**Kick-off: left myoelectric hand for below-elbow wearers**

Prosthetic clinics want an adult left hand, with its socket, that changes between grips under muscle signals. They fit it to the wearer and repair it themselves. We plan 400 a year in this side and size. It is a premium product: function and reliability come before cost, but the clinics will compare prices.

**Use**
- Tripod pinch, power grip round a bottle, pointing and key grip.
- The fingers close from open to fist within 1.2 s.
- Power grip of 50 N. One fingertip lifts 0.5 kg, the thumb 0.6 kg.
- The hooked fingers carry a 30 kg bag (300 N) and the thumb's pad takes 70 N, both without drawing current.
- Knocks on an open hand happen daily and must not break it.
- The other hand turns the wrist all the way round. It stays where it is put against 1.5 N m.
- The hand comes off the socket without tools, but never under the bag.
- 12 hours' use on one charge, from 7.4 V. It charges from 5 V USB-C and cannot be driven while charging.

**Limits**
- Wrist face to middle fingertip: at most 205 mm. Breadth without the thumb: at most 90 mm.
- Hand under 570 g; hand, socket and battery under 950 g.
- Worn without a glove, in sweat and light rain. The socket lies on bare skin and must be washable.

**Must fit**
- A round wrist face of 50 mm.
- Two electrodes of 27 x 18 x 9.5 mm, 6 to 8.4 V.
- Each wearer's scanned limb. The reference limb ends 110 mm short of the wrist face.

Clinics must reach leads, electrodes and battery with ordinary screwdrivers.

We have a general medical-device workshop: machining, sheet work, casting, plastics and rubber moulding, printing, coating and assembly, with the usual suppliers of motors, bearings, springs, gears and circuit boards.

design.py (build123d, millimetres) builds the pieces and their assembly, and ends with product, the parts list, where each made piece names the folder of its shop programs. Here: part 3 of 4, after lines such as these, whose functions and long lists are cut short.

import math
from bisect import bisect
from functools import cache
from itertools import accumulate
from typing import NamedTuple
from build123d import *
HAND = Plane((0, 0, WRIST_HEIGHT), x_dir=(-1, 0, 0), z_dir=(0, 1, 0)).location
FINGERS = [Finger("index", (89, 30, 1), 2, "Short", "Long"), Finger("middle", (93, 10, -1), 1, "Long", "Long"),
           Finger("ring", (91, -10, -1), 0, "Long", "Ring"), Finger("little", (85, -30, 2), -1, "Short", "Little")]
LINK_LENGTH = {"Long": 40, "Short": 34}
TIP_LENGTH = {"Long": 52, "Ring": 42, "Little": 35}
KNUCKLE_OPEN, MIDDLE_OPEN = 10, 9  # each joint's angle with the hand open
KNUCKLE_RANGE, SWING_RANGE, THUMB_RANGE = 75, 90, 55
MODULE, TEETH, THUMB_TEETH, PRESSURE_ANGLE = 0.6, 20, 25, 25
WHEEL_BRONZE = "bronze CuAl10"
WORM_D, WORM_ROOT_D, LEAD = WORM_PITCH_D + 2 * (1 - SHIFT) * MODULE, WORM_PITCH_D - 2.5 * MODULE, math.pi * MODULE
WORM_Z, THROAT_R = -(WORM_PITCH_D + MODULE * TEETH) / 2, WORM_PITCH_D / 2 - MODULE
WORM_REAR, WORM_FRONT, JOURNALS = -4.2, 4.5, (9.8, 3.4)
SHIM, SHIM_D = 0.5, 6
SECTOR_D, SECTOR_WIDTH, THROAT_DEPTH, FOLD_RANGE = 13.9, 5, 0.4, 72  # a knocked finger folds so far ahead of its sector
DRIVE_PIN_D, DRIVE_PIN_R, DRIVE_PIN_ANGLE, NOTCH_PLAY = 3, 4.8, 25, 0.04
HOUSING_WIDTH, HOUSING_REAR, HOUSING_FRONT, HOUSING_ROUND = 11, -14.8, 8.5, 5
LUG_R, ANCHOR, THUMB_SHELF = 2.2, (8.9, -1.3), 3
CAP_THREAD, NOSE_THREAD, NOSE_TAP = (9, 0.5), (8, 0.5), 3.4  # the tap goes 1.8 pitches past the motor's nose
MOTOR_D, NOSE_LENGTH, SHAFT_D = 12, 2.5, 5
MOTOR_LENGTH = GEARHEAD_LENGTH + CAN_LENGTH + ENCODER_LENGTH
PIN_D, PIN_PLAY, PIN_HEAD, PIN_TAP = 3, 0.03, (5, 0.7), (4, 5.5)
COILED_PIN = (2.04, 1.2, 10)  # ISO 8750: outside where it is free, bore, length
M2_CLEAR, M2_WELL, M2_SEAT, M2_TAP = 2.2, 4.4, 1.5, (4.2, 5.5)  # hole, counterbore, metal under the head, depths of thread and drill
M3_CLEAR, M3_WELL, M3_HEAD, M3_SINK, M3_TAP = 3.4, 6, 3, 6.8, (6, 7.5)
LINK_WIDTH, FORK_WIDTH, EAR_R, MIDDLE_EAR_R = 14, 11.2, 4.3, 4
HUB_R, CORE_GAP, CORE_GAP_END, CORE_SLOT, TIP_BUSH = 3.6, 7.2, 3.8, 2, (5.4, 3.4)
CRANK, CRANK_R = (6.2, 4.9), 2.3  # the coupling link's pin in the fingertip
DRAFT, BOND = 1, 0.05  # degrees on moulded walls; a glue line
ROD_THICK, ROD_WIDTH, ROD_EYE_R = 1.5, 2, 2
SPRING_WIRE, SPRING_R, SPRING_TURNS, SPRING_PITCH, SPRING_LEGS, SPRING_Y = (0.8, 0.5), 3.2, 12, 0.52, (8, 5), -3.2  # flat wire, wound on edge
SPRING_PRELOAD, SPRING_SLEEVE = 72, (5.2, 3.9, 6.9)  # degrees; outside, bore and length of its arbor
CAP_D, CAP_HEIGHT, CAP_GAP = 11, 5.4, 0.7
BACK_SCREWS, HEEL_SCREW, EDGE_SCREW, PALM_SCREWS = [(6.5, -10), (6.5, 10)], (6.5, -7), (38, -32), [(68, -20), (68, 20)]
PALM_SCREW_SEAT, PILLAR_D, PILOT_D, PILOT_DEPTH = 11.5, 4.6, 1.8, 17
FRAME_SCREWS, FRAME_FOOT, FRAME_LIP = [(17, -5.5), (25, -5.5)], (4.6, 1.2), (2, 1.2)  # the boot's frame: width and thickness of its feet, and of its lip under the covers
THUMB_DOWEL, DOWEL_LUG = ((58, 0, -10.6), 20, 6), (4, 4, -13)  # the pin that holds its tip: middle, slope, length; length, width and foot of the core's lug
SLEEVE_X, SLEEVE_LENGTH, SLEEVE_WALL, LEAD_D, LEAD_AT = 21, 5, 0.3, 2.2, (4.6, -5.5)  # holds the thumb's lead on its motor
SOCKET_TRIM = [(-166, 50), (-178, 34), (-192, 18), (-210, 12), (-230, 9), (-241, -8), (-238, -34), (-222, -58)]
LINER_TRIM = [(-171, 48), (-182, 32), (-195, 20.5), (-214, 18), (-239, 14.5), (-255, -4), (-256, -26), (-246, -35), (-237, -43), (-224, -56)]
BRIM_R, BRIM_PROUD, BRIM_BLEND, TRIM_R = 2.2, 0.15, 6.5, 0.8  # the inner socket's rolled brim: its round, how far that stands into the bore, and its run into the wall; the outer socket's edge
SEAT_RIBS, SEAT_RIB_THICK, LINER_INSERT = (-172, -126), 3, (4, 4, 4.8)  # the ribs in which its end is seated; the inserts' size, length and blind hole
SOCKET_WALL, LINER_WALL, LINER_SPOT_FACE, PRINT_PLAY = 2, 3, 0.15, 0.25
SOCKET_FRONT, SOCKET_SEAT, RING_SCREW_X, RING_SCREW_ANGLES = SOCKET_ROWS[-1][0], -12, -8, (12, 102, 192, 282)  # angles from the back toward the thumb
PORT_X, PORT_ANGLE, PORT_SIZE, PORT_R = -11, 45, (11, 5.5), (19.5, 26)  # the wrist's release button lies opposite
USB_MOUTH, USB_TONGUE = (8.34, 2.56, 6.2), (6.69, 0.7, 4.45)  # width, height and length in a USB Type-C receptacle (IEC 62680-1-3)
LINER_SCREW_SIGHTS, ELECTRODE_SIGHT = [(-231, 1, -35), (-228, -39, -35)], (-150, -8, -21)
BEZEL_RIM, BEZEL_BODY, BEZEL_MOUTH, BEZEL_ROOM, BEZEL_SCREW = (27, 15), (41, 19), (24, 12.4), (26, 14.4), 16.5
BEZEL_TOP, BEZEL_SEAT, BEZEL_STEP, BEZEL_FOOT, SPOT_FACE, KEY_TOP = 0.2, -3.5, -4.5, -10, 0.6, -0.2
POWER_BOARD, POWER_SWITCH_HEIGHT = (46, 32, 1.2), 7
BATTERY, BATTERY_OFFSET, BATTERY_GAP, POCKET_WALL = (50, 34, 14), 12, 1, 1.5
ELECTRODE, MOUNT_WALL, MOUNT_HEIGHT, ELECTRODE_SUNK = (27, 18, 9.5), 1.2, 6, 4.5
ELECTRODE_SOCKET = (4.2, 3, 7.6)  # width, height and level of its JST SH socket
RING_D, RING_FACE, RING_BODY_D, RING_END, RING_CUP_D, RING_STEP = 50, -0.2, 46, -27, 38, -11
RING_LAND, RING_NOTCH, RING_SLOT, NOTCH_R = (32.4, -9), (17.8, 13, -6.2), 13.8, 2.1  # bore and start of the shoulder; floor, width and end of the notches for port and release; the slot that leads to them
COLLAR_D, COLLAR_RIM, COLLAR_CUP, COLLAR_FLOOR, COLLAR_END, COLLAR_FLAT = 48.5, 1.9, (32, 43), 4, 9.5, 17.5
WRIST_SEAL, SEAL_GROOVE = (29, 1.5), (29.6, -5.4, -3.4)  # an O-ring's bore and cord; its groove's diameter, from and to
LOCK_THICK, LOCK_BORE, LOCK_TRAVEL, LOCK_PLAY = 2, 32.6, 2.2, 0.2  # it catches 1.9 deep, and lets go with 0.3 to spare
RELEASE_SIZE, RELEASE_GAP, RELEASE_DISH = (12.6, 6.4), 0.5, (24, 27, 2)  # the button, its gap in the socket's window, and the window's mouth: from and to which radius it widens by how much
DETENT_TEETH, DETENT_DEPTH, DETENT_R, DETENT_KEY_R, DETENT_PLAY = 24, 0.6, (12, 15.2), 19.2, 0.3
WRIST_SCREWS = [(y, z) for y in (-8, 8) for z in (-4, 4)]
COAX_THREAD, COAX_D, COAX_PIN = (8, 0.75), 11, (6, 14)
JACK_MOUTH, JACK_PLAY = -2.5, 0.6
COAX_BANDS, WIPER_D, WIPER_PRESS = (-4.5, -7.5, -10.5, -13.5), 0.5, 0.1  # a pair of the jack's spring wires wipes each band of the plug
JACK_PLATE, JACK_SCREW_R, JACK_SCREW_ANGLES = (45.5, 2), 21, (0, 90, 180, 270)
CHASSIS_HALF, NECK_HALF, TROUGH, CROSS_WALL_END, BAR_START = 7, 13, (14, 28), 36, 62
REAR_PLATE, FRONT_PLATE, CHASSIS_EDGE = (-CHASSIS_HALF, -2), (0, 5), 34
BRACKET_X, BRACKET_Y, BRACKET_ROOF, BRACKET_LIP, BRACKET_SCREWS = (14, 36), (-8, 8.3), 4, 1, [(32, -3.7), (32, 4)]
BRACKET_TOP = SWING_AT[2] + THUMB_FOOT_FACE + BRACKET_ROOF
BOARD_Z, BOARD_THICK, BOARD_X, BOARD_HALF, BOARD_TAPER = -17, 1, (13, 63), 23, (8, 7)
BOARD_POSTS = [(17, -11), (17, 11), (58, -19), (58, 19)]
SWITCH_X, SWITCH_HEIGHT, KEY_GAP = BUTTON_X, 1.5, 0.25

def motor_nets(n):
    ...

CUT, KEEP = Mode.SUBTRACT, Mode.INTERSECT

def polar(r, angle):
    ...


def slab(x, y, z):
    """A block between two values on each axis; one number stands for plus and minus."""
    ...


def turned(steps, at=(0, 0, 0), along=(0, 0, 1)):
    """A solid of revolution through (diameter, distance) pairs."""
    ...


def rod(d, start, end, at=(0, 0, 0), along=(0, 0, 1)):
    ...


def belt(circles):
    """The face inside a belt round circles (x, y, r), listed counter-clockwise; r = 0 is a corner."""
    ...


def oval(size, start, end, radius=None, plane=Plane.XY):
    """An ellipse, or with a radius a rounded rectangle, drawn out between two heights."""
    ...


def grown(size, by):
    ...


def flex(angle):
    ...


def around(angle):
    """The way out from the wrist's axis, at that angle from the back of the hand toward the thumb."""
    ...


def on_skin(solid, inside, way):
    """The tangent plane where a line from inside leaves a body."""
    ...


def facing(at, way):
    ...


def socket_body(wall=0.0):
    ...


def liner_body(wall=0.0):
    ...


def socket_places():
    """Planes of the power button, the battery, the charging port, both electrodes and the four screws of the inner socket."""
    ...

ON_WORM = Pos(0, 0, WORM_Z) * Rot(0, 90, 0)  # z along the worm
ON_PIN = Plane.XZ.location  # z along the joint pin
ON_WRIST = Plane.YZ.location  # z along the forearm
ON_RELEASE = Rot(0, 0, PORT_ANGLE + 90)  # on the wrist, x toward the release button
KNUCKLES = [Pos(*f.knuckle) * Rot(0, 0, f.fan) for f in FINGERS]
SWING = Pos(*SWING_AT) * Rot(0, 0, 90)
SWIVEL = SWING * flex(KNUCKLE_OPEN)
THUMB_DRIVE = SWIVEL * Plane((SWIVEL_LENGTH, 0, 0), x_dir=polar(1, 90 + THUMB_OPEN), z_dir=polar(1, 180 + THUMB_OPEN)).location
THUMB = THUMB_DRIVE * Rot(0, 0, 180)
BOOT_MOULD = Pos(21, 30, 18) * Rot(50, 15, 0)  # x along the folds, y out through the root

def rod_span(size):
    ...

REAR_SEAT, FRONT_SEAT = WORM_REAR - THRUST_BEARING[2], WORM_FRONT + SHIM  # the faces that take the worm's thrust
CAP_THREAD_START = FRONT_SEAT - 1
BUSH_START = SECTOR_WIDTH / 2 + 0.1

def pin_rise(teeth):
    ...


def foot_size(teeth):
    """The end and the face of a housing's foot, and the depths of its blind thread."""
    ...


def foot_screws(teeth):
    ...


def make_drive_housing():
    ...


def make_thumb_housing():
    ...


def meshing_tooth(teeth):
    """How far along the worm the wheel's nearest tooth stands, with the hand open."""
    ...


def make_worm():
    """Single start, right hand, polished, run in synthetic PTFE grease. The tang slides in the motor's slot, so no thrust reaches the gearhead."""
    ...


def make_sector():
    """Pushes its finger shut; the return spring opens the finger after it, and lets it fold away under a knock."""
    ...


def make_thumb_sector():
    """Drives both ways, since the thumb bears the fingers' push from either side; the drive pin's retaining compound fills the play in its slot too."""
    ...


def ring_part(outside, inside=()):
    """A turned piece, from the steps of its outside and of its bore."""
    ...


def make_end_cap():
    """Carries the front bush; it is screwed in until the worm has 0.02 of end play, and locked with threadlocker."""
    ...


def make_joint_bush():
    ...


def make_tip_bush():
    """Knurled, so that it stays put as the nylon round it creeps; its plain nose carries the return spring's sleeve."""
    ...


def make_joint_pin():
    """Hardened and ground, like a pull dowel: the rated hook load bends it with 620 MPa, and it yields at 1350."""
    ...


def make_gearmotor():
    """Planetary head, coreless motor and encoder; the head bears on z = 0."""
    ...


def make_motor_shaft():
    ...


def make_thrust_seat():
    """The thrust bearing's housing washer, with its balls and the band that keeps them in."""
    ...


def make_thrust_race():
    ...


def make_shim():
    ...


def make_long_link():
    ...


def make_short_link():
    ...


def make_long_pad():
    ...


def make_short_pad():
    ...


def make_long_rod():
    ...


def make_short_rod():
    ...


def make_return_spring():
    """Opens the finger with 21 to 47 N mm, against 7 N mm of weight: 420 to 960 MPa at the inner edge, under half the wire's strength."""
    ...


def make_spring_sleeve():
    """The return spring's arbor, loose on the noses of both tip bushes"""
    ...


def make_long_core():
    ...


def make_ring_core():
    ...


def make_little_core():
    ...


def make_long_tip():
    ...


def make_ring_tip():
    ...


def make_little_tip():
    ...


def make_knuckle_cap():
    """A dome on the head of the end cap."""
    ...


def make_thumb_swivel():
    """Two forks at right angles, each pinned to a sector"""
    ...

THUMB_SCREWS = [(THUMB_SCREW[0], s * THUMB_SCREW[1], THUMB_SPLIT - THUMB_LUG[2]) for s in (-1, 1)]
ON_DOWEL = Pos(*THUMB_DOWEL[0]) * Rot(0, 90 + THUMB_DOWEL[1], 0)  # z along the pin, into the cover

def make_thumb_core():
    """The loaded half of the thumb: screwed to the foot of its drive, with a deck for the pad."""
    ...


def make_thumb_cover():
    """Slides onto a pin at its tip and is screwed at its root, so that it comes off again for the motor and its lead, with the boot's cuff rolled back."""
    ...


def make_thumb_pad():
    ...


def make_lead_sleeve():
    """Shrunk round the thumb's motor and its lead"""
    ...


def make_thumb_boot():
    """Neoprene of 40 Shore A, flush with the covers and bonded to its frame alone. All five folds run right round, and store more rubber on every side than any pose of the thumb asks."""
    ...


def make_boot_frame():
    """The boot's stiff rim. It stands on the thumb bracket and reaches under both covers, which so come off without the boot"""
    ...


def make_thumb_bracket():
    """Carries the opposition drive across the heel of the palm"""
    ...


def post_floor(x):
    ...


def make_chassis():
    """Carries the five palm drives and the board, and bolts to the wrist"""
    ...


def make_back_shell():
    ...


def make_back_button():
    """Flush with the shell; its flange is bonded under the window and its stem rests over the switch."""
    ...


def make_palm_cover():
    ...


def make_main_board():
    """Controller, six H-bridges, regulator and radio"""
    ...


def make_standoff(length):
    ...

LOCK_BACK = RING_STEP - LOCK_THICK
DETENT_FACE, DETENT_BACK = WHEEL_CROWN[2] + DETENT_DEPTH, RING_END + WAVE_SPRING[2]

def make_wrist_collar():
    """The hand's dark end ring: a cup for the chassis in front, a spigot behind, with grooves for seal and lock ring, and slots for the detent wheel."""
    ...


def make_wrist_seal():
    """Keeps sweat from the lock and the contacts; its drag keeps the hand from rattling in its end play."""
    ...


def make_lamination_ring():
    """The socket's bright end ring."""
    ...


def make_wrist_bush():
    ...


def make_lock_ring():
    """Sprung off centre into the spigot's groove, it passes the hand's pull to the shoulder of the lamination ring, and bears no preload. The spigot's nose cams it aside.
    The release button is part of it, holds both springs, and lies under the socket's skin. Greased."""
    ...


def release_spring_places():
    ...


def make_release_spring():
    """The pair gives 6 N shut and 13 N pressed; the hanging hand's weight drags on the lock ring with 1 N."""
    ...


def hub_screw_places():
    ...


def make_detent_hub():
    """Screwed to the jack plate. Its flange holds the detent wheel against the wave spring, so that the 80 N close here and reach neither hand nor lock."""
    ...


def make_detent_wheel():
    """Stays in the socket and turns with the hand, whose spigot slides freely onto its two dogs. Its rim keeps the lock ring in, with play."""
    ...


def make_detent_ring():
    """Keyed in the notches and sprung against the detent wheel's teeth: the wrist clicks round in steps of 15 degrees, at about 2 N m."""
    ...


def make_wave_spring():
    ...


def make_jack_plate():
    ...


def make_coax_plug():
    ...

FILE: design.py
def make_coax_jack():
    """Only its spring wires touch the plug, so that the hand leans on the wrist bush and never on the connector."""
    bore, wipers = COAX_PIN[0] + JACK_PLAY, (COAX_PIN[0] + WIPER_D) / 2 - WIPER_PRESS
    with BuildPart() as part:
        add(ring_part([(COAX_THREAD[0], RING_END - 3), (COAX_THREAD[0], RING_END), (COAX_D, RING_END), (COAX_D, JACK_MOUTH)], [(bore, JACK_MOUTH - COAX_PIN[1]), (bore, JACK_MOUTH)]))
        add([rod(WIPER_D, -bore / 2, bore / 2, (0, s * wipers, z), (1, 0, 0)) for z in COAX_BANDS for s in (-1, 1)])
    return part.part


# ---------------------------------------------------------------- socket
def behind_trim(line):
    """What is trimmed away round the elbow."""
    with BuildPart() as part:
        with BuildSketch(Plane.XY.offset(-100)):
            with BuildLine():
                Spline(*line)
                Polyline(line[-1], (line[-1][0], -70), (-300, -70), (-300, line[0][1]), line[0])
            make_face()
        extrude(amount=150, dir=(0, 0, 1))
    return part.part


def rolled_brim(count=72):
    """A full round that curls away from the limb, and runs out into the wall's outside."""
    bore, sections = liner_body(LINER_WALL), []
    edge = (bore - behind_trim(LINER_TRIM)).faces().sort_by(Axis.X)[0].outer_wire()
    _, y, z = edge.bounding_box().center()
    on_bore = lambda p: on_skin(bore, (p.X, y, z), (0, p.Y - y, p.Z - z))
    for k in range(count):
        at = on_bore(edge @ (k / count))
        into = (edge % (k / count)).cross(at.z_dir) * math.copysign(1, (edge % 0).cross(on_bore(edge @ 0).z_dir).X)
        sag = at.to_local_coords(on_bore(at.origin + into * BRIM_BLEND).origin).Z
        drop = belt([(0, BRIM_R - BRIM_PROUD, BRIM_R), (BRIM_BLEND, 0.8 * LINER_WALL + sag, 0)])
        sections.append(Plane(at.origin, into, into.cross(at.z_dir)) * drop.outer_wire())
    runs = [sections[:count // 2 + 1], [*sections[count // 2:], sections[0]]]
    return Solid(Shell([face for run in runs for face in Shell.make_loft(run).faces()]))


def release_window():
    """The wall round it guards the release button from knocks; its dished mouth lets a fingertip in"""
    start, end, flare = RELEASE_DISH
    plane = Plane((LOCK_BACK + RELEASE_SIZE[1] / 2, 0, 0), around(PORT_ANGLE + 90), -around(PORT_ANGLE))
    with BuildPart() as part:
        for r, gap in ((RING_NOTCH[0], RELEASE_GAP), (start, RELEASE_GAP), (end, RELEASE_GAP + flare)):
            with BuildSketch(plane.offset(r)):
                RectangleRounded(*grown(RELEASE_SIZE, gap), gap + 0.3)
        loft(ruled=True)
    return part.part


def make_outer_socket():
    at = socket_places()
    length, width, thick = (size / 2 + BATTERY_GAP for size in BATTERY)
    with BuildPart() as part:
        add(socket_body())
        add(socket_body(SOCKET_WALL) & slab((-300, SOCKET_SEAT), 100, 100), mode=CUT)
        add(turned([(RING_BODY_D + 2 * PRINT_PLAY, RING_END - 6), (RING_BODY_D + 2 * PRINT_PLAY, SOCKET_FRONT - 0.5), (RING_BODY_D + 1.2, SOCKET_FRONT)], along=(1, 0, 0)), mode=CUT)
        add(behind_trim(SOCKET_TRIM), mode=CUT)
        fillet([edge for edge in part.edges() if edge.bounding_box().max.X < SOCKET_TRIM[0][0]], TRIM_R)
        # four ribs that seat the inner socket's end, 90 mm ahead of its screws
        ribs = Pos(0, *ELECTRODE_SIGHT[1:]) * Rot(45, 0, 0) * slab(SEAT_RIBS, 70, SEAT_RIB_THICK / 2).fuse(slab(SEAT_RIBS, SEAT_RIB_THICK / 2, 70))
        add((ribs & socket_body(SOCKET_WALL / 2)) - liner_body(-BOND))
        # battery pocket on two rails
        pocket = slab((BATTERY_GAP - length, length + POCKET_WALL), width + POCKET_WALL, (-thick - POCKET_WALL, 40))
        pocket = pocket.cut(slab(length, width, thick), slab(2 * length, width, (thick + POCKET_WALL, 50)))
        add((at["battery"].location * pocket) & socket_body(SOCKET_WALL / 2))
        # seat, window and screws of the power button
        add(oval(grown(BEZEL_BODY, 0.5), BEZEL_SEAT, 0, plane=at["power"]) & socket_body(SOCKET_WALL / 2))
        with BuildSketch(at["power"]):
            add(arc_oval(grown(BEZEL_RIM, PRINT_PLAY)))
        extrude(amount=5, both=True, mode=CUT)
        with BuildSketch(at["power"].offset(BEZEL_SEAT)):
            add(arc_oval(grown(BEZEL_BODY, 0.3)))
        extrude(amount=-5, mode=CUT)
        add([at["power"].location * turned([(M2_CLEAR + 0.2, -5), (M2_CLEAR + 0.2, -SPOT_FACE), (M2_WELL, -SPOT_FACE), (M2_WELL, 2)], (s * BEZEL_SCREW, 0, 0)) for s in (-1, 1)], mode=CUT)
        add(oval(grown(PORT_SIZE, PRINT_PLAY - BOND), 15, 35, 2, at["port"]), mode=CUT)
        add(release_window(), mode=CUT)
        add([turned([(M3_CLEAR, 20), (M3_CLEAR, RING_D / 2), (M3_WELL, RING_D / 2), (M3_WELL, 30)], (RING_SCREW_X, 0, 0), around(a)) for a in RING_SCREW_ANGLES], mode=CUT)
        add([p.location * turned([(M3_CLEAR, -3), (M3_CLEAR, 0), (M3_WELL, 0), (M3_WELL, 2)]) for p in at["screws"]], mode=CUT)
    return part.part


def make_inner_socket():
    """Holds the limb and cups the elbow. It is worn on bare skin, so its brim is rolled outward, and it is smoothed and sealed all over."""
    at = socket_places()
    with BuildPart() as part:
        add(liner_body())
        add([oval(grown(ELECTRODE, MOUNT_WALL + 2), 0, MOUNT_HEIGHT, 6, p) for p in at["electrodes"]])
        add([p.location * rod(10, -10, 0) & socket_body(SOCKET_WALL + 0.02) for p in at["screws"]])
        add(liner_body(LINER_WALL), mode=CUT)
        add(behind_trim(LINER_TRIM), mode=CUT)
        add(rolled_brim())
        add([oval(grown(ELECTRODE, MOUNT_WALL), -5, 10, 3 + MOUNT_WALL, p) for p in at["electrodes"]], mode=CUT)
        add([p.location * rod(LINER_INSERT[0], -SOCKET_WALL - LINER_INSERT[2], 0) for p in at["screws"]], mode=CUT)
    return part.part


def make_electrode_mount():
    """A rubber sleeve that seals the window and lets the electrode follow the skin"""
    with BuildPart() as part:
        with BuildSketch():
            RectangleRounded(*grown(ELECTRODE, MOUNT_WALL + 0.1), 3 + MOUNT_WALL + 0.1)
            RectangleRounded(*grown(ELECTRODE, -0.1), 2.9, mode=CUT)
        extrude(amount=MOUNT_HEIGHT)
    return part.part


def make_electrode():
    with BuildPart() as part:
        add(oval(ELECTRODE, 0, ELECTRODE[2] - 0.5, 3))
        add([oval((4, 12), -0.5, 0, 1.5, Plane((x, 0, 0))) for x in (-9, 0, 9)])
        with Locations((ELECTRODE[0] / 2, 0, ELECTRODE_SOCKET[2])):
            Box(5.2, *ELECTRODE_SOCKET[:2], mode=CUT)
    return part.part


def make_battery():
    return oval(BATTERY[1:], -BATTERY[0] / 2, BATTERY[0] / 2, 2, Plane.YZ)


def make_battery_wrap():
    """1.5 mm foam, squeezed by a third in the pocket, from which the battery pulls out again"""
    with BuildPart() as part:
        add(oval(grown(BATTERY[1:], BATTERY_GAP + BOND), -BATTERY[0] / 2, BATTERY[0] / 2 + BATTERY_GAP, 2 + BATTERY_GAP, Plane.YZ))
        add(make_battery(), mode=CUT)
    return part.part


def make_charging_port():
    floor = Plane.XY.offset(PORT_R[1] - USB_MOUTH[2])
    with BuildPart() as part:
        add(oval(PORT_SIZE, *PORT_R, 2))
        with BuildSketch(floor):
            SlotOverall(*USB_MOUTH[:2])
        extrude(amount=USB_MOUTH[2], mode=CUT)
        with BuildSketch(floor):
            Rectangle(*USB_TONGUE[:2])
        extrude(amount=USB_TONGUE[2])
    return part.part


def arc_oval(size):
    """An oval of four arcs, which a mill follows exactly."""
    a, b = size[0] / 2, size[1] / 2
    small = 0.7 * b
    large = ((a - small) ** 2 + b * b - small * small) / (2 * (b - small))
    x, y, _ = Vector(a - small, 0) + Vector(a - small, large - b).normalized() * small
    corners = [(x, -y), (x, y), (-x, y), (-x, -y)]
    return Face(Wire([Edge.make_three_point_arc(p, mid, q) for p, mid, q in zip(corners, [(a, 0), (0, b), (-a, 0), (0, -b)], corners[1:] + corners[:1])]))


def make_button_bezel():
    """The power button's bright rim; behind the wall it carries the power board."""
    with BuildPart() as part:
        for size, start, end, mode in ((BEZEL_BODY, BEZEL_FOOT, BEZEL_SEAT, Mode.ADD), (BEZEL_RIM, BEZEL_SEAT, BEZEL_TOP, Mode.ADD),
                                       (BEZEL_ROOM, BEZEL_FOOT, BEZEL_STEP, CUT), (BEZEL_MOUTH, BEZEL_STEP, BEZEL_TOP, CUT)):
            with BuildSketch(Plane.XY.offset(start)):
                add(arc_oval(size))
            extrude(amount=end - start, mode=mode)
        add([rod(2, BEZEL_FOOT, BEZEL_SEAT, (s * BEZEL_SCREW, 0, 0)) for s in (-1, 1)], mode=CUT)
    return part.part


def make_power_button():
    """A rubber key shut in between bezel and board; its crown lies under the rim, safe from a brush, and bends to work the switch."""
    with BuildPart() as part:
        for size, start, end, mode in ((grown(BEZEL_ROOM, -0.1), BEZEL_FOOT, BEZEL_STEP, Mode.ADD), (grown(BEZEL_MOUTH, -0.1), BEZEL_STEP, KEY_TOP, Mode.ADD),
                                       (grown(BEZEL_MOUTH, -1.2), BEZEL_FOOT, KEY_TOP - 1.3, CUT)):
            with BuildSketch(Plane.XY.offset(start)):
                add(arc_oval(size))
            extrude(amount=end - start, mode=mode)
        fillet(part.edges().group_by(Axis.Z)[-1], 0.5)
        add(rod(4, BEZEL_FOOT + POWER_SWITCH_HEIGHT + KEY_GAP, KEY_TOP - 0.8))
    return part.part


def make_power_board():
    """Fuse, charger, on-off latch, power switch and the plugs of battery, port, electrodes and wrist"""
    with BuildPart() as part:
        with BuildSketch():
            Rectangle(*POWER_BOARD[:2])
            with Locations((-BEZEL_SCREW, 0), (BEZEL_SCREW, 0)):
                Circle(M2_CLEAR / 2, mode=CUT)
        extrude(amount=POWER_BOARD[2])
    return part.part


# ---------------------------------------------------------------- screws and dowels
def make_screw(d, length, head, key=None, point=0.25):
    """head: its (diameter, height) steps; key: a hexagon socket across flats, or else a cross recess."""
    top = head[-1][1]
    with BuildPart() as part:
        add(turned([(max(d - 2 * point, 0.4), -length), (d, point - length), (d, head[0][1]), *head]))
        with BuildSketch(Plane.XY.offset(top)):
            if key:
                RegularPolygon(key / 2, 6, major_radius=False)
            else:
                Rectangle(d, 0.5)
                Rectangle(0.5, d)
        extrude(amount=-0.6 * (top - head[0][1]), mode=CUT)
    return part.part


def make_pan_screw(length):
    return make_screw(2, length, [(4, 0), (4, 0.7), (2.4, 1.6)])


def make_tapping_screw(d, length):
    return make_screw(d, length, [(1.9 * d, 0), (1.9 * d, 0.48 * d), (1.27 * d, 0.8 * d)], point=0.8 * d)


def make_dowel(d, bore, length):
    return ring_part([(d - 0.4, 0), (d, 0.2), (d, length - 0.2), (d - 0.4, length)], [(bore, 0), (bore, length)] if bore else ())


if __name__ == "__main__":
    # Drives 1 to 4 are the fingers from index to little, 5 is the thumb's opposition, 6 its flexion.
    drives = [HAND * place for place in (*KNUCKLES, SWING, THUMB_DRIVE)]
    bases = drives[:4]

    links = [base * flex(KNUCKLE_OPEN) for base in bases]
    middles = [link * Pos(LINK_LENGTH[f.link], 0, 0) for link, f in zip(links, FINGERS)]
    tips = [middle * flex(MIDDLE_OPEN) for middle in middles]
    anchors = [base * Pos(ANCHOR[0], 0, ANCHOR[1]) for base in bases]
    cranks = [tip * Pos(CRANK[0], 0, CRANK[1]) for tip in tips]
    rods = [a * flex(rod_span(f.link).get_angle(Vector(1, 0, 0))) * ON_PIN * Pos(0, 0, -ROD_THICK / 2) for a, f in zip(anchors, FINGERS)]
    worms = [drive * ON_WORM for drive in drives]
    wheel_teeth = [TEETH] * 4 + [THUMB_TEETH] * 2
    rotors = [worm * Rot(0, 0, 360 * (meshing_tooth(TEETH) - meshing_tooth(teeth)) / LEAD) for worm, teeth in zip(worms, wheel_teeth)]
    pivots = [drive * Pos(0, 0, pin_rise(teeth)) for drive, teeth in zip(drives, wheel_teeth)]
    sectors = [pivot * flex(DRIVE_PIN_ANGLE) * ON_PIN for pivot in pivots]
    bushes = [*(pivot * facing((0, s * BUSH_START, 0), (0, s, 0)) for pivot in pivots for s in (1, -1)),
              *(worm * facing((0, 0, z), (0, 0, s)) for worm in worms for z, s in ((REAR_SEAT, -1), (FRONT_SEAT, 1)))]
    thumb, wrist, on_socket = HAND * THUMB, HAND * ON_WRIST, socket_places()
    power, release = HAND * on_socket["power"].location, wrist * ON_RELEASE
    electrodes = [HAND * plane.location for plane in on_socket["electrodes"]]
    over = Rot(180, 0, 0)

    housing, worm, sector, end_cap, bush, pin = make_drive_housing(), make_worm(), make_sector(), make_end_cap(), make_joint_bush(), make_joint_pin()
    motor, shaft, spring, cap, mount, electrode = make_gearmotor(), make_motor_shaft(), make_return_spring(), make_knuckle_cap(), make_electrode_mount(), make_electrode()
    thrust_seat, thrust_race, front_shim, thumb_sector = make_thrust_seat(), make_thrust_race(), make_shim(), make_thumb_sector()
    long_link, short_link, long_pad, short_pad, long_rod, short_rod = make_long_link(), make_short_link(), make_long_pad(), make_short_pad(), make_long_rod(), make_short_rod()
    long_core, long_tip, tip_bush, sleeve = make_long_core(), make_long_tip(), make_tip_bush(), make_spring_sleeve()
    thumb_housing, thumb_motor, thumb_shaft, release_spring = make_thumb_housing(), make_gearmotor(), make_motor_shaft(), make_release_spring()
    drive_pin, link_pin = make_dowel(DRIVE_PIN_D, 0, LINK_WIDTH), make_dowel(*COILED_PIN)
    rear_post, front_post = make_standoff(REAR_PLATE[0] - BOARD_Z), make_standoff(FRONT_PLATE[0] - BOARD_Z)
    pin_screw = make_screw(2, 3, [(PIN_HEAD[0], 0), (PIN_HEAD[0], 0.4), (4.2, PIN_HEAD[1])], 1.5)
    pan_5, pan_4 = make_pan_screw(5), make_pan_screw(4)
    thumb_screw, hub_screw, palm_screw = (make_tapping_screw(2.2, length) for length in (6.5, 9.5, 19))
    wrist_screw = make_screw(3, 8, [(3, -1.86), (6.7, 0)], 2)
    foot_screw = make_screw(2, 5, [(3.8, 0), (3.8, 2)], 1.5)
    bracket_screw = make_screw(3, 14, [(5.5, 0), (5.5, M3_HEAD)], 2.5)
    ring_screw = make_screw(3, 6, [(5.6, 0), (5.6, 1.05), (3.4, 2.4)])
    insert = ring_part(*([(d, -LINER_INSERT[1]), (d, 0)] for d in (LINER_INSERT[0], 3)))

    assembly = Compound(children=[
        HAND * make_outer_socket(),  # Outer socket-1
        HAND * make_inner_socket(),  # Inner socket-1
        *[place * mount for place in electrodes],  # Electrode mount
        *[place * electrode for place in electrodes],  # Electrode
        HAND * on_socket["battery"].location * make_battery(),  # Battery-1
        HAND * on_socket["battery"].location * make_battery_wrap(),  # Battery wrap-1
        HAND * on_socket["port"].location * make_charging_port(),  # Charging port-1
        power * make_button_bezel(),  # Button bezel-1
        power * make_power_button(),  # Power button-1
        power * Pos(0, 0, BEZEL_FOOT - POWER_BOARD[2]) * make_power_board(),  # Power board-1
        *[power * Pos(s * BEZEL_SCREW, 0, -SPOT_FACE) * make_pan_screw(6) for s in (-1, 1)],  # Bezel screw
        *[power * Pos(s * BEZEL_SCREW, 0, BEZEL_FOOT - POWER_BOARD[2]) * over * pan_4 for s in (-1, 1)],  # Power board screw
        *[HAND * plane.location * ring_screw for plane in on_socket["screws"]],  # Socket screw
        *[HAND * plane.location * Pos(0, 0, LINER_SPOT_FACE - SOCKET_WALL - 0.15) * insert for plane in on_socket["screws"]],  # Socket insert
        *[HAND * facing(Vector(RING_SCREW_X, 0, 0) + around(a) * (RING_D / 2), around(a)) * ring_screw for a in RING_SCREW_ANGLES],  # Ring screw
        wrist * make_lamination_ring(),  # Lamination ring-1
        wrist * make_wrist_bush(),  # Wrist bush-1
        wrist * Pos(0, 0, RING_END - JACK_PLATE[1]) * make_jack_plate(),  # Jack plate-1
        *[wrist * Pos(*polar(JACK_SCREW_R, a - 90), RING_END - JACK_PLATE[1]) * over * pan_5 for a in JACK_SCREW_ANGLES],  # Jack screw
        wrist * make_coax_jack(),  # Coaxial jack-1
        wrist * make_coax_plug(),  # Coaxial plug-1
        wrist * make_wrist_collar(),  # Wrist collar-1
        wrist * Pos(0, 0, RING_END) * make_wave_spring(),  # Wave spring-1
        release * make_detent_ring(),  # Detent ring-1
        wrist * make_detent_wheel(),  # Detent wheel-1
        wrist * make_detent_hub(),  # Detent hub-1
        *[wrist * Pos(*at, RING_END - JACK_PLATE[1]) * over * hub_screw for at in hub_screw_places()],  # Hub screw
        wrist * Pos(0, 0, sum(SEAL_GROOVE[1:]) / 2) * make_wrist_seal(),  # Wrist seal-1
        release * make_lock_ring(),  # Lock ring-1
        *[release * place * release_spring for place in release_spring_places()],  # Release spring
        *[wrist * Pos(y, z, 0) * over * wrist_screw for y, z in WRIST_SCREWS],  # Wrist screw
        HAND * make_chassis(),  # Chassis-1
        HAND * make_thumb_bracket(),  # Thumb bracket-1
        *[HAND * Pos(x, y, BRACKET_TOP - M3_HEAD) * bracket_screw for x, y in BRACKET_SCREWS],  # Bracket screw
        *[place * housing for place in bases],  # Drive housing
        *[place * thumb_housing for place in drives[4:]],  # Thumb housing
        *[place * Pos(x, 0, foot_size(teeth)[1] + M2_SEAT) * foot_screw for place, teeth in zip(drives, wheel_teeth) for x in foot_screws(teeth)],  # Foot screw
        *[place * Pos(0, 0, HOUSING_REAR) * motor for place in worms[:4]],  # Gearmotor
        *[place * Pos(0, 0, HOUSING_REAR) * shaft for place in rotors[:4]],  # Motor shaft
        *[place * Pos(0, 0, HOUSING_REAR) * thumb_motor for place in worms[4:]],  # Thumb gearmotor
        *[place * Pos(0, 0, HOUSING_REAR) * thumb_shaft for place in rotors[4:]],  # Thumb motor shaft
        *[place * worm for place in rotors],  # Worm
        *[place * Pos(0, 0, REAR_SEAT) * thrust_seat for place in worms],  # Rear bearing outer
        *[place * Pos(0, 0, REAR_SEAT) * thrust_race for place in worms],  # Rear bearing inner
        *[place * Pos(0, 0, WORM_FRONT) * front_shim for place in worms],  # Front shim
        *[place * end_cap for place in worms],  # End cap
        *[place * sector for place in sectors[:4]],  # Sector
        *[place * thumb_sector for place in sectors[4:]],  # Thumb sector
        *[place * Pos(DRIVE_PIN_R + pin_rise(teeth), 0, -LINK_WIDTH / 2) * drive_pin for place, teeth in zip(sectors, wheel_teeth)],  # Drive pin
        *[place * bush for place in bushes],  # Joint bush
        *[place * facing((0, s * (HOUSING_WIDTH / 2 - TIP_BUSH[0]), 0), (0, s, 0)) * tip_bush for place in middles for s in (1, -1)],  # Tip bush
        *[place * facing((0, -LINK_WIDTH / 2, 0), (0, -1, 0)) * pin for place in pivots + middles],  # Joint pin
        *[place * facing((0, LINK_WIDTH / 2, 0), (0, 1, 0)) * pin_screw for place in pivots + middles],  # Pin screw
        *[place * long_link for place, f in zip(links, FINGERS) if f.link == "Long"],  # Long link
        *[place * short_link for place, f in zip(links, FINGERS) if f.link == "Short"],  # Short link
        *[place * long_pad for place, f in zip(links, FINGERS) if f.link == "Long"],  # Long pad
        *[place * short_pad for place, f in zip(links, FINGERS) if f.link == "Short"],  # Short pad
        *[place * long_rod for place, f in zip(rods, FINGERS) if f.link == "Long"],  # Long rod
        *[place * short_rod for place, f in zip(rods, FINGERS) if f.link == "Short"],  # Short rod
        *[place * ON_PIN * Pos(0, 0, -5) * link_pin for place in anchors + cranks],  # Link pin
        *[place * ON_PIN * Pos(0, 0, SPRING_Y) * spring for place in middles],  # Return spring
        *[place * ON_PIN * Pos(0, 0, -SPRING_SLEEVE[2] / 2) * sleeve for place in middles],  # Spring sleeve
        *[place * long_core for place in tips[:2]],  # Long core
        tips[2] * make_ring_core(),  # Ring core-1
        tips[3] * make_little_core(),  # Little core-1
        *[place * long_tip for place in tips[:2]],  # Long tip
        tips[2] * make_ring_tip(),  # Ring tip-1
        tips[3] * make_little_tip(),  # Little tip-1
        *[place * Pos(0, 0, HOUSING_FRONT + CAP_GAP) * cap for place in worms[:4]],  # Knuckle cap
        HAND * SWIVEL * make_thumb_swivel(),  # Thumb swivel-1
        thumb * make_thumb_core(),  # Thumb core-1
        thumb * make_thumb_cover(),  # Thumb cover-1
        *[thumb * Pos(*at) * over * thumb_screw for at in THUMB_SCREWS],  # Thumb cover screw
        thumb * ON_DOWEL * Pos(0, 0, -THUMB_DOWEL[2] / 2) * make_dowel(*COILED_PIN[:2], THUMB_DOWEL[2]),  # Thumb cover pin-1
        thumb * make_thumb_pad(),  # Thumb pad-1
        thumb * Pos(SLEEVE_X, 0, WORM_Z) * make_lead_sleeve(),  # Lead sleeve-1
        HAND * BOOT_MOULD * make_thumb_boot(),  # Thumb boot-1
        HAND * make_boot_frame(),  # Boot frame-1
        *[HAND * Pos(*at, BRACKET_TOP + FRAME_FOOT[1]) * pan_4 for at in FRAME_SCREWS],  # Frame screw
        *[HAND * Pos(x, y, post_floor(x)) * over * rear_post for x, y in BOARD_POSTS[:2]],  # Rear standoff
        *[HAND * Pos(x, y, post_floor(x)) * over * front_post for x, y in BOARD_POSTS[2:]],  # Front standoff
        HAND * Pos(0, 0, BOARD_Z) * over * make_main_board(),  # Main board-1
        *[HAND * Pos(x, y, BOARD_Z - BOARD_THICK) * over * pan_4 for x, y in BOARD_POSTS],  # Board screw
        HAND * make_back_shell(),  # Back shell-1
        HAND * make_back_button(),  # Back button-1
        HAND * make_palm_cover(),  # Palm cover-1
        *[HAND * Pos(x, y, -COLLAR_FLAT - M2_SEAT) * over * pan_5 for x, y in BACK_SCREWS],  # Cover screw
        HAND * Pos(*HEEL_SCREW, COLLAR_FLAT + M2_SEAT) * pan_5,  # Cover screw-3
        HAND * Pos(*EDGE_SCREW, CHASSIS_HALF + M2_SEAT) * pan_5,  # Cover screw-4
        *[HAND * Pos(x, y, PALM_SCREW_SEAT) * palm_screw for x, y in PALM_SCREWS],  # Palm screw
    ])

    def point(place, x=0, y=0, z=0):
        return [round(v, 4) for v in (place * Pos(x, y, z)).position]

    def way(place, x=0, y=0, z=0):
        return [round(v, 6) for v in ((place * Pos(x, y, z)).position - place.position).normalized()]

    def copies(number, *pieces):
        return [f"{piece}-{number}" for piece in pieces]

    def series(piece, *numbers):
        return [f"{piece}-{n}" for n in numbers]

    def sized(k, what):
        """The copy of a piece that comes in several lengths, on finger k."""
        sizes = [f.tip if what in ("core", "tip") else f.link for f in FINGERS]
        return f"{sizes[k]} {what}-{sizes[:k + 1].count(sizes[k])}"

    def put(names, place, direction, travel):
        return {"put": [names] if isinstance(names, str) else names, "from": way(place, *direction), "travel": travel}

    def led(name, *moves):
        """Put in by several moves (place, direction, travel), listed from its seat outward."""
        return {"put": [name], "path": [[travel * v for v in way(place, *direction)] for place, direction, travel in moves]}

    X, Y, Z = Vector(1, 0, 0), Vector(0, 1, 0), Vector(0, 0, 1)
    GREY, RUBBER, DARK, SKIN = "#5f6866 plastic", "#68716e rubber", "#474d4d rubber", "#c9925e paint"
    made = {"Outer socket": ("PA12", SKIN), "Inner socket": ("PA12", "#b9835a paint"), "Electrode mount": ("silicone", DARK), "Button bezel": ("aluminium 6061-T6", "aluminium"),
            "Power button": ("silicone", DARK), "Power board": ("FR4", "green plastic"), "Main board": ("FR4", "green plastic"),
            "Lamination ring": ("aluminium 6061-T6", "polished aluminium"), "Wrist bush": ("acetal (POM)", "black plastic"), "Jack plate": ("aluminium 5052-H32", "aluminium"),
            "Wrist collar": ("aluminium 7075-T6", "#26282a anodised"), "Lock ring": ("stainless steel 303", "stainless steel"), "Detent wheel": ("aluminium 7075-T6", "#26282a anodised"),
            "Detent ring": ("acetal (POM)", "black plastic"), "Detent hub": ("acetal (POM)", "black plastic"), "Release spring": ("stainless steel 304", "stainless steel"),
            "Chassis": ("aluminium 7075-T6", "#26282a anodised"), "Thumb bracket": ("aluminium 7075-T6", "aluminium"), "Thumb swivel": ("aluminium 7075-T6", "aluminium"),
            "Drive housing": ("aluminium 7075-T6", "#26282a anodised"), "Worm": ("stainless steel 420", "steel"), "Sector": (WHEEL_BRONZE, "bronze"), "Thumb sector": (WHEEL_BRONZE, "bronze"),
            "End cap": ("stainless steel 303", "stainless steel"), "Joint bush": ("phosphor bronze", "bronze"), "Joint pin": ("stainless steel 420", "stainless steel"),
            "Thumb housing": ("aluminium 7075-T6", "#26282a anodised"), "Spring sleeve": ("acetal (POM)", "black plastic"), "Boot frame": ("PA12", "black plastic"),
            "Tip bush": ("phosphor bronze", "bronze"), "Return spring": ("stainless spring steel 301", "stainless steel"), "Knuckle cap": ("ABS", "#45494c plastic"),
            "Thumb core": ("PA6-GF30", GREY), "Thumb cover": ("PA6-GF30", GREY), "Thumb pad": ("rubber NBR", RUBBER), "Thumb boot": ("rubber CR", DARK),
            "Back shell": ("PC-ABS", GREY), "Back button": ("rubber NBR", "#555c5c rubber"), "Palm cover": ("PC-ABS", "#474d4d paint"),
            **{f"{size} link": ("aluminium 7075-T6", "polished aluminium") for size in LINK_LENGTH}, **{f"{size} pad": ("rubber NBR", DARK) for size in LINK_LENGTH},
            **{f"{size} rod": ("stainless spring steel 301", "stainless steel") for size in LINK_LENGTH},
            **{f"{size} core": ("PA6-GF30", "black plastic") for size in TIP_LENGTH}, **{f"{size} tip": ("rubber NBR", RUBBER) for size in TIP_LENGTH}}
    pieces = {name: {"folder": name.lower().replace(" ", "_"), "material": material, "finish": finish} for name, (material, finish) in made.items()}

    def thread(d, pitch, start, end, male=True):
        return {"male": male, "d": d, "pitch": pitch, "from": [0, 0, start], "to": [0, 0, end]}

    pieces["End cap"]["threads"] = [thread(*CAP_THREAD, FRONT_SEAT, HOUSING_FRONT)]
    for name in ("Drive housing", "Thumb housing"):
        pieces[name]["threads"] = [{"male": False, "d": CAP_THREAD[0], "pitch": CAP_THREAD[1], "from": [HOUSING_FRONT, 0, WORM_Z], "to": [CAP_THREAD_START, 0, WORM_Z]}]
    GEARMOTOR, THUMB_GEARMOTOR = (f"12 mm coreless DC gear motor 7.4 V 0.8 A 20000 rpm, {ratio}:1 planetary head 0.2 N m with slotted output, two-channel magnetic encoder" for ratio in (80, 64))
    COAX = "of a coaxial wrist connector (slip ring), 4 bands, 12 V 5 A, with leads"
    pieces |= {name: {"bought": standard} for name, standard in {
        "Bezel screw": "ISO7045 M2x6", "Power board screw": "ISO7045 M2x4", "Board screw": "ISO7045 M2x4", "Jack screw": "ISO7045 M2x5", "Frame screw": "ISO7045 M2x4",
        "Hub screw": "TAPPING 2.2x9.5", "Thumb cover screw": "TAPPING 2.2x6.5", "Wrist seal": f"ORING {WRIST_SEAL[0]}x{WRIST_SEAL[1]}",
        "Socket insert": "INSERT M3x4", "Palm screw": "TAPPING 2.2x19", "Wrist screw": "ISO10642 M3x8", "Bracket screw": "ISO4762 M3x14"}.items()}
    pieces |= {
        "Drive pin": {"bought": "hardened stainless dowel pin ISO 8734 C1, 3 x 14", "material": "stainless steel 420", "finish": "stainless steel"},  # 510 MPa of bending in the hook grip
        "Link pin": {"bought": "coiled spring pin ISO 8750, 2 x 10", "material": "stainless spring steel 301", "finish": "stainless steel"},
        **{name: {"bought": "ISO7045 M3x6", "finish": "stainless steel"} for name in ("Socket screw", "Ring screw")},
        "Thumb cover pin": {"bought": f"coiled spring pin ISO 8750, 2 x {THUMB_DOWEL[2]}", "material": "stainless spring steel 301", "finish": "stainless steel"},
        "Cover screw": {"bought": "ISO7045 M2x5", "finish": "blackened steel"},
        "Foot screw": {"bought": "ISO4762 M2x5", "finish": "blackened steel"},  # class 12.9, tightened to 0.5 N m on metal and 0.15 on the thumb's nylon
        "Pin screw": {"bought": "wafer head screw M2x3, A2", "material": "stainless steel 304", "finish": "stainless steel", "threads": [thread(2, 0.4, 0, -3)]},
        **{name: {"bought": unit, "finish": "steel", "material": "steel", "grams": 21, "threads": [thread(*NOSE_THREAD, 0, NOSE_LENGTH)]}
           for name, unit in (("Gearmotor", GEARMOTOR), ("Thumb gearmotor", THUMB_GEARMOTOR))},
        **{name: {"bought": unit, "finish": "steel", "material": "steel", "grams": 0.4} for name, unit in (("Motor shaft", GEARMOTOR), ("Thumb motor shaft", THUMB_GEARMOTOR))},
        **{f"Rear bearing {ring}": {"bought": "banded full-complement thrust ball bearing, 3 x 8 x 3.5", "finish": "steel", "material": "bearing steel 100Cr6"} for ring in ("inner", "outer")},
        "Front shim": {"bought": f"thrust washer {PIN_D} x {SHIM_D} x {SHIM}", "finish": "bronze", "material": "phosphor bronze"},
        **{f"{end} standoff": {"bought": f"hexagon standoff M2 x {length}, male-female", "finish": "brass", "material": "brass C360", "threads": [thread(2, 0.4, 0, -3), thread(2, 0.4, length, length - 5, False)]}
           for end, length in (("Rear", REAR_PLATE[0] - BOARD_Z), ("Front", FRONT_PLATE[0] - BOARD_Z))},
        "Coaxial plug": {"bought": f"plug {COAX}", "finish": "brass", "material": "brass C360", "grams": 4, "threads": [thread(*COAX_THREAD, 0, COLLAR_FLOOR - 0.5)]},
        "Coaxial jack": {"bought": f"jack {COAX} and spring contacts that follow the plug {JACK_PLAY / 2} mm off centre", "finish": "black plastic", "material": "brass C360", "grams": 6, "threads": [thread(*COAX_THREAD, RING_END, RING_END - 3)]},
        "Wave spring": {"bought": "crest-to-crest wave spring 24 x 30, three turns, free height 7.6, 80 N at 4", "finish": "stainless steel", "material": "stainless spring steel 301", "grams": 2},
        "Battery": {"bought": "lithium polymer battery 2S 7.4 V 1200 mAh with protection, balancer and thermistor", "finish": "blue plastic", "grams": 52},
        "Battery wrap": {"bought": "self-adhesive polyurethane foam, 1.5 mm", "finish": "black rubber", "material": "foam"},
        "Lead sleeve": {"bought": "adhesive-lined heat-shrink sleeve, 19 mm", "finish": "black rubber", "material": "TPE"},
        "Charging port": {"bought": "USB-C charging socket 5 V 2 A, with its 5.1k resistors and leads", "finish": "black plastic", "material": "ABS", "grams": 1},
        "Electrode": {"bought": "EMG electrode 27 x 18 x 9.5 with titanium contacts and amplifier, 6 to 8.4 V 1 mA", "finish": "#b8b0a0 plastic", "material": "ABS", "grams": 4.5}}

    def drive_bushes(n):
        """Both of the joint pin, then the worm's rear and front one."""
        return series("Joint bush", 2 * n - 1, 2 * n, 2 * n + 11, 2 * n + 12)

    THUMBS_OWN = {"Drive housing": "Thumb housing", "Gearmotor": "Thumb gearmotor", "Motor shaft": "Thumb motor shaft", "Sector": "Thumb sector"}

    def of_drive(n, *pieces):
        return [f"{THUMBS_OWN[piece]}-{n - 4}" if n > 4 and piece in THUMBS_OWN else f"{piece}-{n}" for piece in pieces]

    def stator(n):
        return [*of_drive(n, "Drive housing", "Gearmotor", "Rear bearing outer", "End cap"), *drive_bushes(n), *series("Foot screw", 2 * n - 1, 2 * n)]

    def output(n):
        return of_drive(n, "Sector", "Drive pin", "Joint pin", "Pin screw")

    AXES = [*(f.name for f in FINGERS), "opposition", "thumb"]
    bodies = {"socket": ["Outer socket-1"], "lock": ["Lock ring-1"], "detent": ["Detent ring-1"],
              "palm": [*copies(1, "Chassis", "Wrist collar", "Wrist seal", "Detent wheel", "Coaxial plug", "Thumb bracket", "Main board", "Back shell", "Back button", "Palm cover", "Thumb boot", "Boot frame"),
                       *(c for n in (1, 2) for c in copies(n, "Bracket screw", "Rear standoff", "Front standoff", "Palm screw", "Frame screw")),
                       *(c for n in (1, 2, 3, 4) for c in copies(n, "Wrist screw", "Board screw", "Cover screw", "Knuckle cap")), *(c for n in range(1, 6) for c in stator(n))],
              "swivel": ["Thumb swivel-1", *output(5), *output(6)],
              "thumb": [*copies(1, "Thumb core", "Thumb cover", "Thumb cover pin", "Thumb pad", "Lead sleeve"), *series("Thumb cover screw", 1, 2), *stator(6)]}

    def hinge(name, on, moves, place, axis, **more):
        return {"name": name, "type": "hinge", "on": on, "moves": moves, "at": point(place), "axis": way(place, *axis), **more}

    joints = [hinge("wrist", "socket", "palm", HAND * Pos(RING_STEP / 2, 0, 0), X, holds_by=["Detent ring-1", "Detent wheel-1"]),
              hinge("release", "socket", "lock", release * Pos(0, 0, RING_STEP - LOCK_THICK / 2), -X, type="slide", range=[0, LOCK_TRAVEL]),
              hinge("detent", "socket", "detent", release * Pos(0, 0, DETENT_BACK), -Z, type="slide", range=[0, DETENT_DEPTH]),
              hinge("opposition", "palm", "swivel", pivots[4], -Y, range=[0, SWING_RANGE]), hinge("thumb", "swivel", "thumb", pivots[5], Y, range=[0, THUMB_RANGE])]
    joins = [["Wrist bush-1", "Lamination ring-1", "press"], ["Battery wrap-1", "Battery-1", "glue"], ["Battery wrap-1", "Outer socket-1", "press"],
             ["Charging port-1", "Outer socket-1", "glue"], ["Back button-1", "Back shell-1", "glue"],
             ["Thumb cover pin-1", "Thumb core-1", "press"], ["Thumb pad-1", "Thumb core-1", "glue"], *([*of_drive(n, "Drive pin", "Sector"), "glue"] for n in (5, 6)), ["Lead sleeve-1", "Thumb gearmotor-2", "glue"],
             ["Thumb boot-1", "Boot frame-1", "glue"],  # by the whole face of its flange
             *([f"Socket insert-{n}", "Inner socket-1", "press"] for n in (1, 2, 3, 4)),  # knurled and melted in
             *([f"Electrode mount-{n}", other, "press"] for n in (1, 2) for other in ("Inner socket-1", f"Electrode-{n}"))]
    # Threads that turn or are shaken have removable threadlocker; so have all other screws in metal, unlisted
    joins += [[*pair, "glue"] for pair in (copies(1, "Coaxial plug", "Wrist collar"), copies(1, "Coaxial jack", "Jack plate"),
                                           *(of_drive(n, piece, "Drive housing") for n in range(1, 7) for piece in ("Gearmotor", "End cap")),
                                           *(copies(n, "Pin screw", "Joint pin") for n in range(1, 11)))]
    loops, couples, order = [], [], []
    stops = [{"joint": "release", "at": end, "between": copies(1, "Lock ring", "Lamination ring")} for end in (0, LOCK_TRAVEL)]

    def drive_steps(n):
        place, (left, right, rear, front) = drives[n - 1], drive_bushes(n)
        order.append({"group": f"end cap {n}", "steps": [{"put": copies(n, "End cap")}, put(front, place, -X, 6)]})
        return [{"put": of_drive(n, "Drive housing")}, put(left, place, Y, 6), put(right, place, -Y, 6),
                *(put(names, place, X, 25) for names in (rear, copies(n, "Rear bearing outer", "Rear bearing inner"), f"Worm-{n}", f"Front shim-{n}", f"@end cap {n}")),
                put(of_drive(n, "Gearmotor", "Motor shaft"), place, -X, 20), put(of_drive(n, "Sector"), place, Z, 14)]

    def pin_steps(n, place):
        return [put(f"Joint pin-{n}", place, -Y, 18), put(f"Pin screw-{n}", place, Y, 6)]

    for k, f in enumerate(FINGERS):
        n, m = k + 1, k + 7
        link, pad, coupler, core, cover = (sized(k, what) for what in ("link", "pad", "rod", "core", "tip"))
        tip_bushes = series("Tip bush", 2 * n - 1, 2 * n)
        bodies["palm"].append(f"Link pin-{n}")
        bodies |= {f"{f.name} sector": copies(n, "Sector", "Joint pin", "Pin screw"),
                   f"{f.name} link": [link, pad, *copies(n, "Return spring", "Drive pin"), *copies(m, "Joint pin", "Pin screw")],
                   f"{f.name} tip": [core, cover, *tip_bushes, f"Spring sleeve-{n}", f"Link pin-{n + 4}"], f"{f.name} rod": [coupler]}
        joints += [hinge(f.name, "palm", f"{f.name} sector", bases[k], -Y, range=[0, KNUCKLE_RANGE]),
                   hinge(f"{f.name} fold", f"{f.name} sector", f"{f.name} link", bases[k], -Y, range=[0, FOLD_RANGE]),
                   hinge(f"{f.name} middle joint", f"{f.name} link", f"{f.name} tip", middles[k], -Y), hinge(f"{f.name} anchor", "palm", f"{f.name} rod", anchors[k], -Y)]
        stops += [{"joint": f"{f.name} fold", "at": end, "between": copies(n, "Drive pin", "Sector")} for end in (0, FOLD_RANGE)]
        stops.append({"joint": f.name, "at": 0, "between": copies(n, "Drive pin", "Drive housing")})
        loops.append({"between": [f"{f.name} rod", f"{f.name} tip"], "at": point(cranks[k]), "axis": way(cranks[k], *-Y)})
        joins += [[pad, link, "glue"], [cover, core, "glue"], [f"Knuckle cap-{n}", f"End cap-{n}", "glue"], [f"Link pin-{n}", f"Drive housing-{n}", "press"],
                  *([c, core, "press"] for c in (*tip_bushes, f"Link pin-{n + 4}"))]
        order += [{"group": f"{f.name} spring", "steps": [{"put": copies(n, "Spring sleeve")}, put(f"Return spring-{n}", tips[k], Y, 10)]},
                  {"group": f"{f.name} tip", "steps": [{"put": [core]}, put(f"@{f.name} spring", tips[k], -X, 14), put(tip_bushes[0], tips[k], Y, 8), put(tip_bushes[1], tips[k], -Y, 8),
                                                     put(cover, tips[k], X, 50)]},
                  {"group": f.name, "steps": [*drive_steps(n), put(f"Knuckle cap-{n}", bases[k], X, 8), put(coupler, bases[k], Z, 10),
                                              put(f"Link pin-{n}", bases[k], Y, 14), put(link, links[k], -Z, 25),
                                              *pin_steps(n, bases[k]), put(f"Drive pin-{n}", bases[k], Y, 18), put(f"@{f.name} tip", tips[k], (1, 0, -0.2), 20),
                                              *pin_steps(m, middles[k]), put(f"Link pin-{n + 4}", tips[k], Y, 14),
                                              put(pad, links[k], Z, 6)]}]
    for n, (name, place) in enumerate(zip(AXES, worms), 1):
        bodies[f"{name} worm"] = of_drive(n, "Worm", "Motor shaft", "Rear bearing inner", "Front shim")
        joints.append(hinge(f"{name} worm", "thumb" if n == 6 else "palm", f"{name} worm", place, Z))
        couples.append({"follows": f"{name} worm", "drive": name, "ratio": -wheel_teeth[n - 1], "between": of_drive(n, "Worm", "Sector")})
        joins += [[f"Drive pin-{n}", sized(n - 1, "link") if n < 5 else "Thumb swivel-1", "glue"],
                  *([c, *of_drive(n, seat), "press"] for c, seat in zip(drive_bushes(n), ("Drive housing",) * 3 + ("End cap",)))]

    pressed = {"aside": {"Lock ring-1": [LOCK_TRAVEL * v for v in way(release, *-X)]}}
    order += [
        {"group": "thumb core", "steps": [{"put": ["Thumb core-1"]}, put("Thumb cover pin-1", thumb * ON_DOWEL, Z, 8), put("Thumb pad-1", thumb, Z, 16)]},
        {"group": "thumb", "steps": [*drive_steps(6), put("Lead sleeve-1", thumb, X, 28), put("@thumb core", thumb, (0.02, 0, 1), 16), put(series("Foot screw", 11, 12), thumb, Z, 8)]},
        {"group": "opposition", "steps": [*drive_steps(5), put("Thumb swivel-1", drives[4], X, 16), *pin_steps(5, drives[4]), put("Drive pin-5", drives[4], Y, 18),
                                          put("Thumb bracket-1", HAND, Z, 14), put(series("Foot screw", 9, 10), HAND, Z, 8)]},
        {"group": "back", "steps": [{"put": ["Back shell-1"]}, put("Back button-1", HAND, Z, 30)]},
        {"group": "lock", "steps": [{"put": ["Lock ring-1"]}, put(series("Release spring", 1, 2), release, -X, 8)]},
        {"group": "detent", "steps": [{"put": ["Detent hub-1"]}, *(put(c, HAND, -X, 16) for c in copies(1, "Detent wheel", "Detent ring", "Wave spring", "Jack plate")), put(series("Hub screw", 1, 2, 3), HAND, -X, 12)]},
        {"group": "wrist ring", "steps": [{"put": ["Lamination ring-1"]}, put("Wrist bush-1", HAND, X, 14), led("@lock", (release, -X, LOCK_TRAVEL), (HAND, -X, 24)), put("@detent", HAND, -X, 18),
                                          put(series("Jack screw", 1, 2, 3, 4), HAND, -X, 8), put("Coaxial jack-1", HAND, X, 30)]},
        {"group": "button", "steps": [{"put": ["Button bezel-1"]}, put("Power button-1", power, -Z, 14), put("Power board-1", power, -Z, 10), put(series("Power board screw", 1, 2), power, -Z, 12)]},
        {"group": "battery", "steps": [{"put": ["Battery-1"]}, put("Battery wrap-1", HAND, X, 55)]},
        {"group": "outer socket", "steps": [{"put": ["Outer socket-1"]}, {"put": ["@battery"], "path": [[55, 0, 0], [140, -28, 0]]}, put("Charging port-1", HAND, around(PORT_ANGLE), 12),
                                            {"put": ["@button"], "path": [list(Vector(way(power, *-Z)) * 12 + Vector(way(HAND, *X)) * out) for out in (0, 105)]}, put(series("Bezel screw", 1, 2), power, Z, 10)]},
        {"group": "inner socket", "steps": [{"put": ["Inner socket-1"]}, *(put(f"{piece}-{n}", electrodes[n - 1], Z, 14) for n in (1, 2) for piece in ("Electrode mount", "Electrode")),
                                            *(put(f"Socket insert-{n}", HAND, plane.z_dir, 6) for n, plane in enumerate(on_socket["screws"], 1))]},
        {"group": "hand", "steps": [
            {"put": ["Chassis-1"]},
            *(step for k, f in enumerate(FINGERS) for step in (put(f"@{f.name}", HAND, -Z, 40), put(series("Foot screw", 2 * k + 1, 2 * k + 2), HAND, Z, 12))),
            put("Wrist collar-1", HAND, -X, 12), put(series("Wrist screw", 1, 2, 3, 4), HAND, -X, 28), put("Coaxial plug-1", HAND, -X, 24), put("Wrist seal-1", HAND, -X, 20),
            put("@opposition", HAND, Z, 30), put(series("Bracket screw", 1, 2), HAND, Z, 20), led("Boot frame-1", (HAND, (0, 1, 0.5), 20), (HAND, Z, 26)), put(series("Frame screw", 1, 2), HAND, Z, 10),
            put("@thumb", drives[5], -Z, 20), *pin_steps(6, drives[5]), put("Drive pin-6", drives[5], -Y, 18),
            put([*series("Rear standoff", 1, 2), *series("Front standoff", 1, 2)], HAND, -Z, 22), put("Main board-1", HAND, -Z, 14), put(series("Board screw", 1, 2, 3, 4), HAND, -Z, 8),
            led("Thumb cover-1", (thumb * ON_DOWEL, Z, 3.5), (thumb, -Z, 16)), put(series("Thumb cover screw", 1, 2), thumb, -Z, 14), put("Thumb boot-1", thumb, X, 110),
            put("@back", HAND, -Z, 30), put(series("Cover screw", 1, 2), HAND, -Z, 12),
            put("Palm cover-1", HAND, Z, 45), put([*series("Cover screw", 3, 4), *series("Palm screw", 1, 2)], HAND, Z, 25)]},
        {"put": ["@wrist ring"]}, put("@outer socket", HAND, -X, 34) | pressed, *(put(f"Ring screw-{n}", HAND, around(a), 10) for n, a in enumerate(RING_SCREW_ANGLES, 1)),
        put("@inner socket", HAND, (-1, 0, -0.18), 160), *(put(f"Socket screw-{n}", HAND, plane.z_dir, 8) for n, plane in enumerate(on_socket["screws"], 1)),
        put("@hand", HAND, X, 26) | pressed]

    # Rails
    #   CELL    7.4 V, 5 A peak: the battery, by the Battery lead to J1 of the power board; 4 A fuse.
    #   CHARGE  5 V, 1.1 A: the USB-C port, by the Charging lead to J3; charger U2 fills the battery at 0.6 A and watches its thermistor, while VBAT is locked off.
    #   VBAT    7.4 V, 2.4 A, 4.4 A peak: switched by the power button, which so cuts all drives; by the Socket lead, the coaxial plug and the Wrist lead to J7 of the main board.
    #   +3V3    3.3 V, 55 mA: regulator U8, for the controller, the radio and the encoders.
    #   SENSOR  7 V, 2 mA: from VBAT through a filter, for the electrodes.
    # Motor n and its encoder are on Drive lead n, at Jn of the main board. Each has a 1 A fuse and an H-bridge chip (U2 to U7), which itself holds the current to 0.73 A.
    # The encoders and the grip button go to inputs of the controller U1; each electrode goes by its Electrode lead and the wrist to an analogue input of it.
    def lead(copy, place, at, out, row, pitch):
        return {"on": copy, "by": "lead", "at": point(place, *at), "out": way(place, *out), "row": way(place, *row), "pitch": pitch}

    def harness(name, after, unit, socket, run, nets, wires, pins=None, **holds):
        run = [point(HAND, *step) if isinstance(step, tuple) else step for step in run]
        tie = run.index("palm") if holds else None  # from its tie on the chassis, a lead is sleeved
        runs = [["unit", *run[:tie + 1]], {"via": [*run[tie:], "plug"], "cover": "braid"}] if holds else [["unit", *run, "plug"]]
        return {"name": name, "after": after, "ends": {"unit": unit, "plug": socket}, "holds": holds, "runs": runs,
                "wires": [[net, f"unit.{pins[k] if pins else k + 1}", f"plug.{k + 1}", *wire] for k, (net, wire) in enumerate(zip(nets, wires))]}

    def plug(board, number, **more):
        return {"board": f"{board} board-1", "ref": f"J{number}", **more}

    def hold(place, at, along, **how):
        return {**how, "at": point(place, *at), "along": way(place, *along)}

    def drive_lead(n, run, **holds):
        kind = "silicone" if holds else "PTFE"
        wires = [*((f"AWG30 {colour} {kind}", 0.4) for colour in ("red", "white")), *((f"AWG32 {colour} {kind}", 0.01) for colour in ("blue", "black", "green", "yellow"))]
        motor_end = lead(*of_drive(n, "Gearmotor"), drives[n - 1], (HOUSING_REAR - MOTOR_LENGTH, 0, WORM_Z), -X, Y, 0.9)
        return harness(f"Drive lead {n}", "Board screw-4", motor_end, plug("Main", n, keyed="numbered sleeve"), run, motor_nets(n), wires, **holds)

    def bands(copy, x, out):
        """The leads of the four bands of the coaxial plug or jack."""
        return {"on": copy, "by": "lead", "at": point(HAND, x), "out": way(HAND, *out), "pins": {str(k + 1): point(HAND, x, *polar(1.8, 45 + 90 * k)) for k in range(4)}}

    POWER_WIRES = [(f"AWG26 {colour} silicone", 1.2) for colour in ("red", "red", "black", "black")]
    WRIST_WIRES, WRIST_PINS = [*POWER_WIRES, ("AWG28 white silicone", 0.001), ("AWG28 yellow silicone", 0.001)], (1, 1, 2, 2, 3, 4)
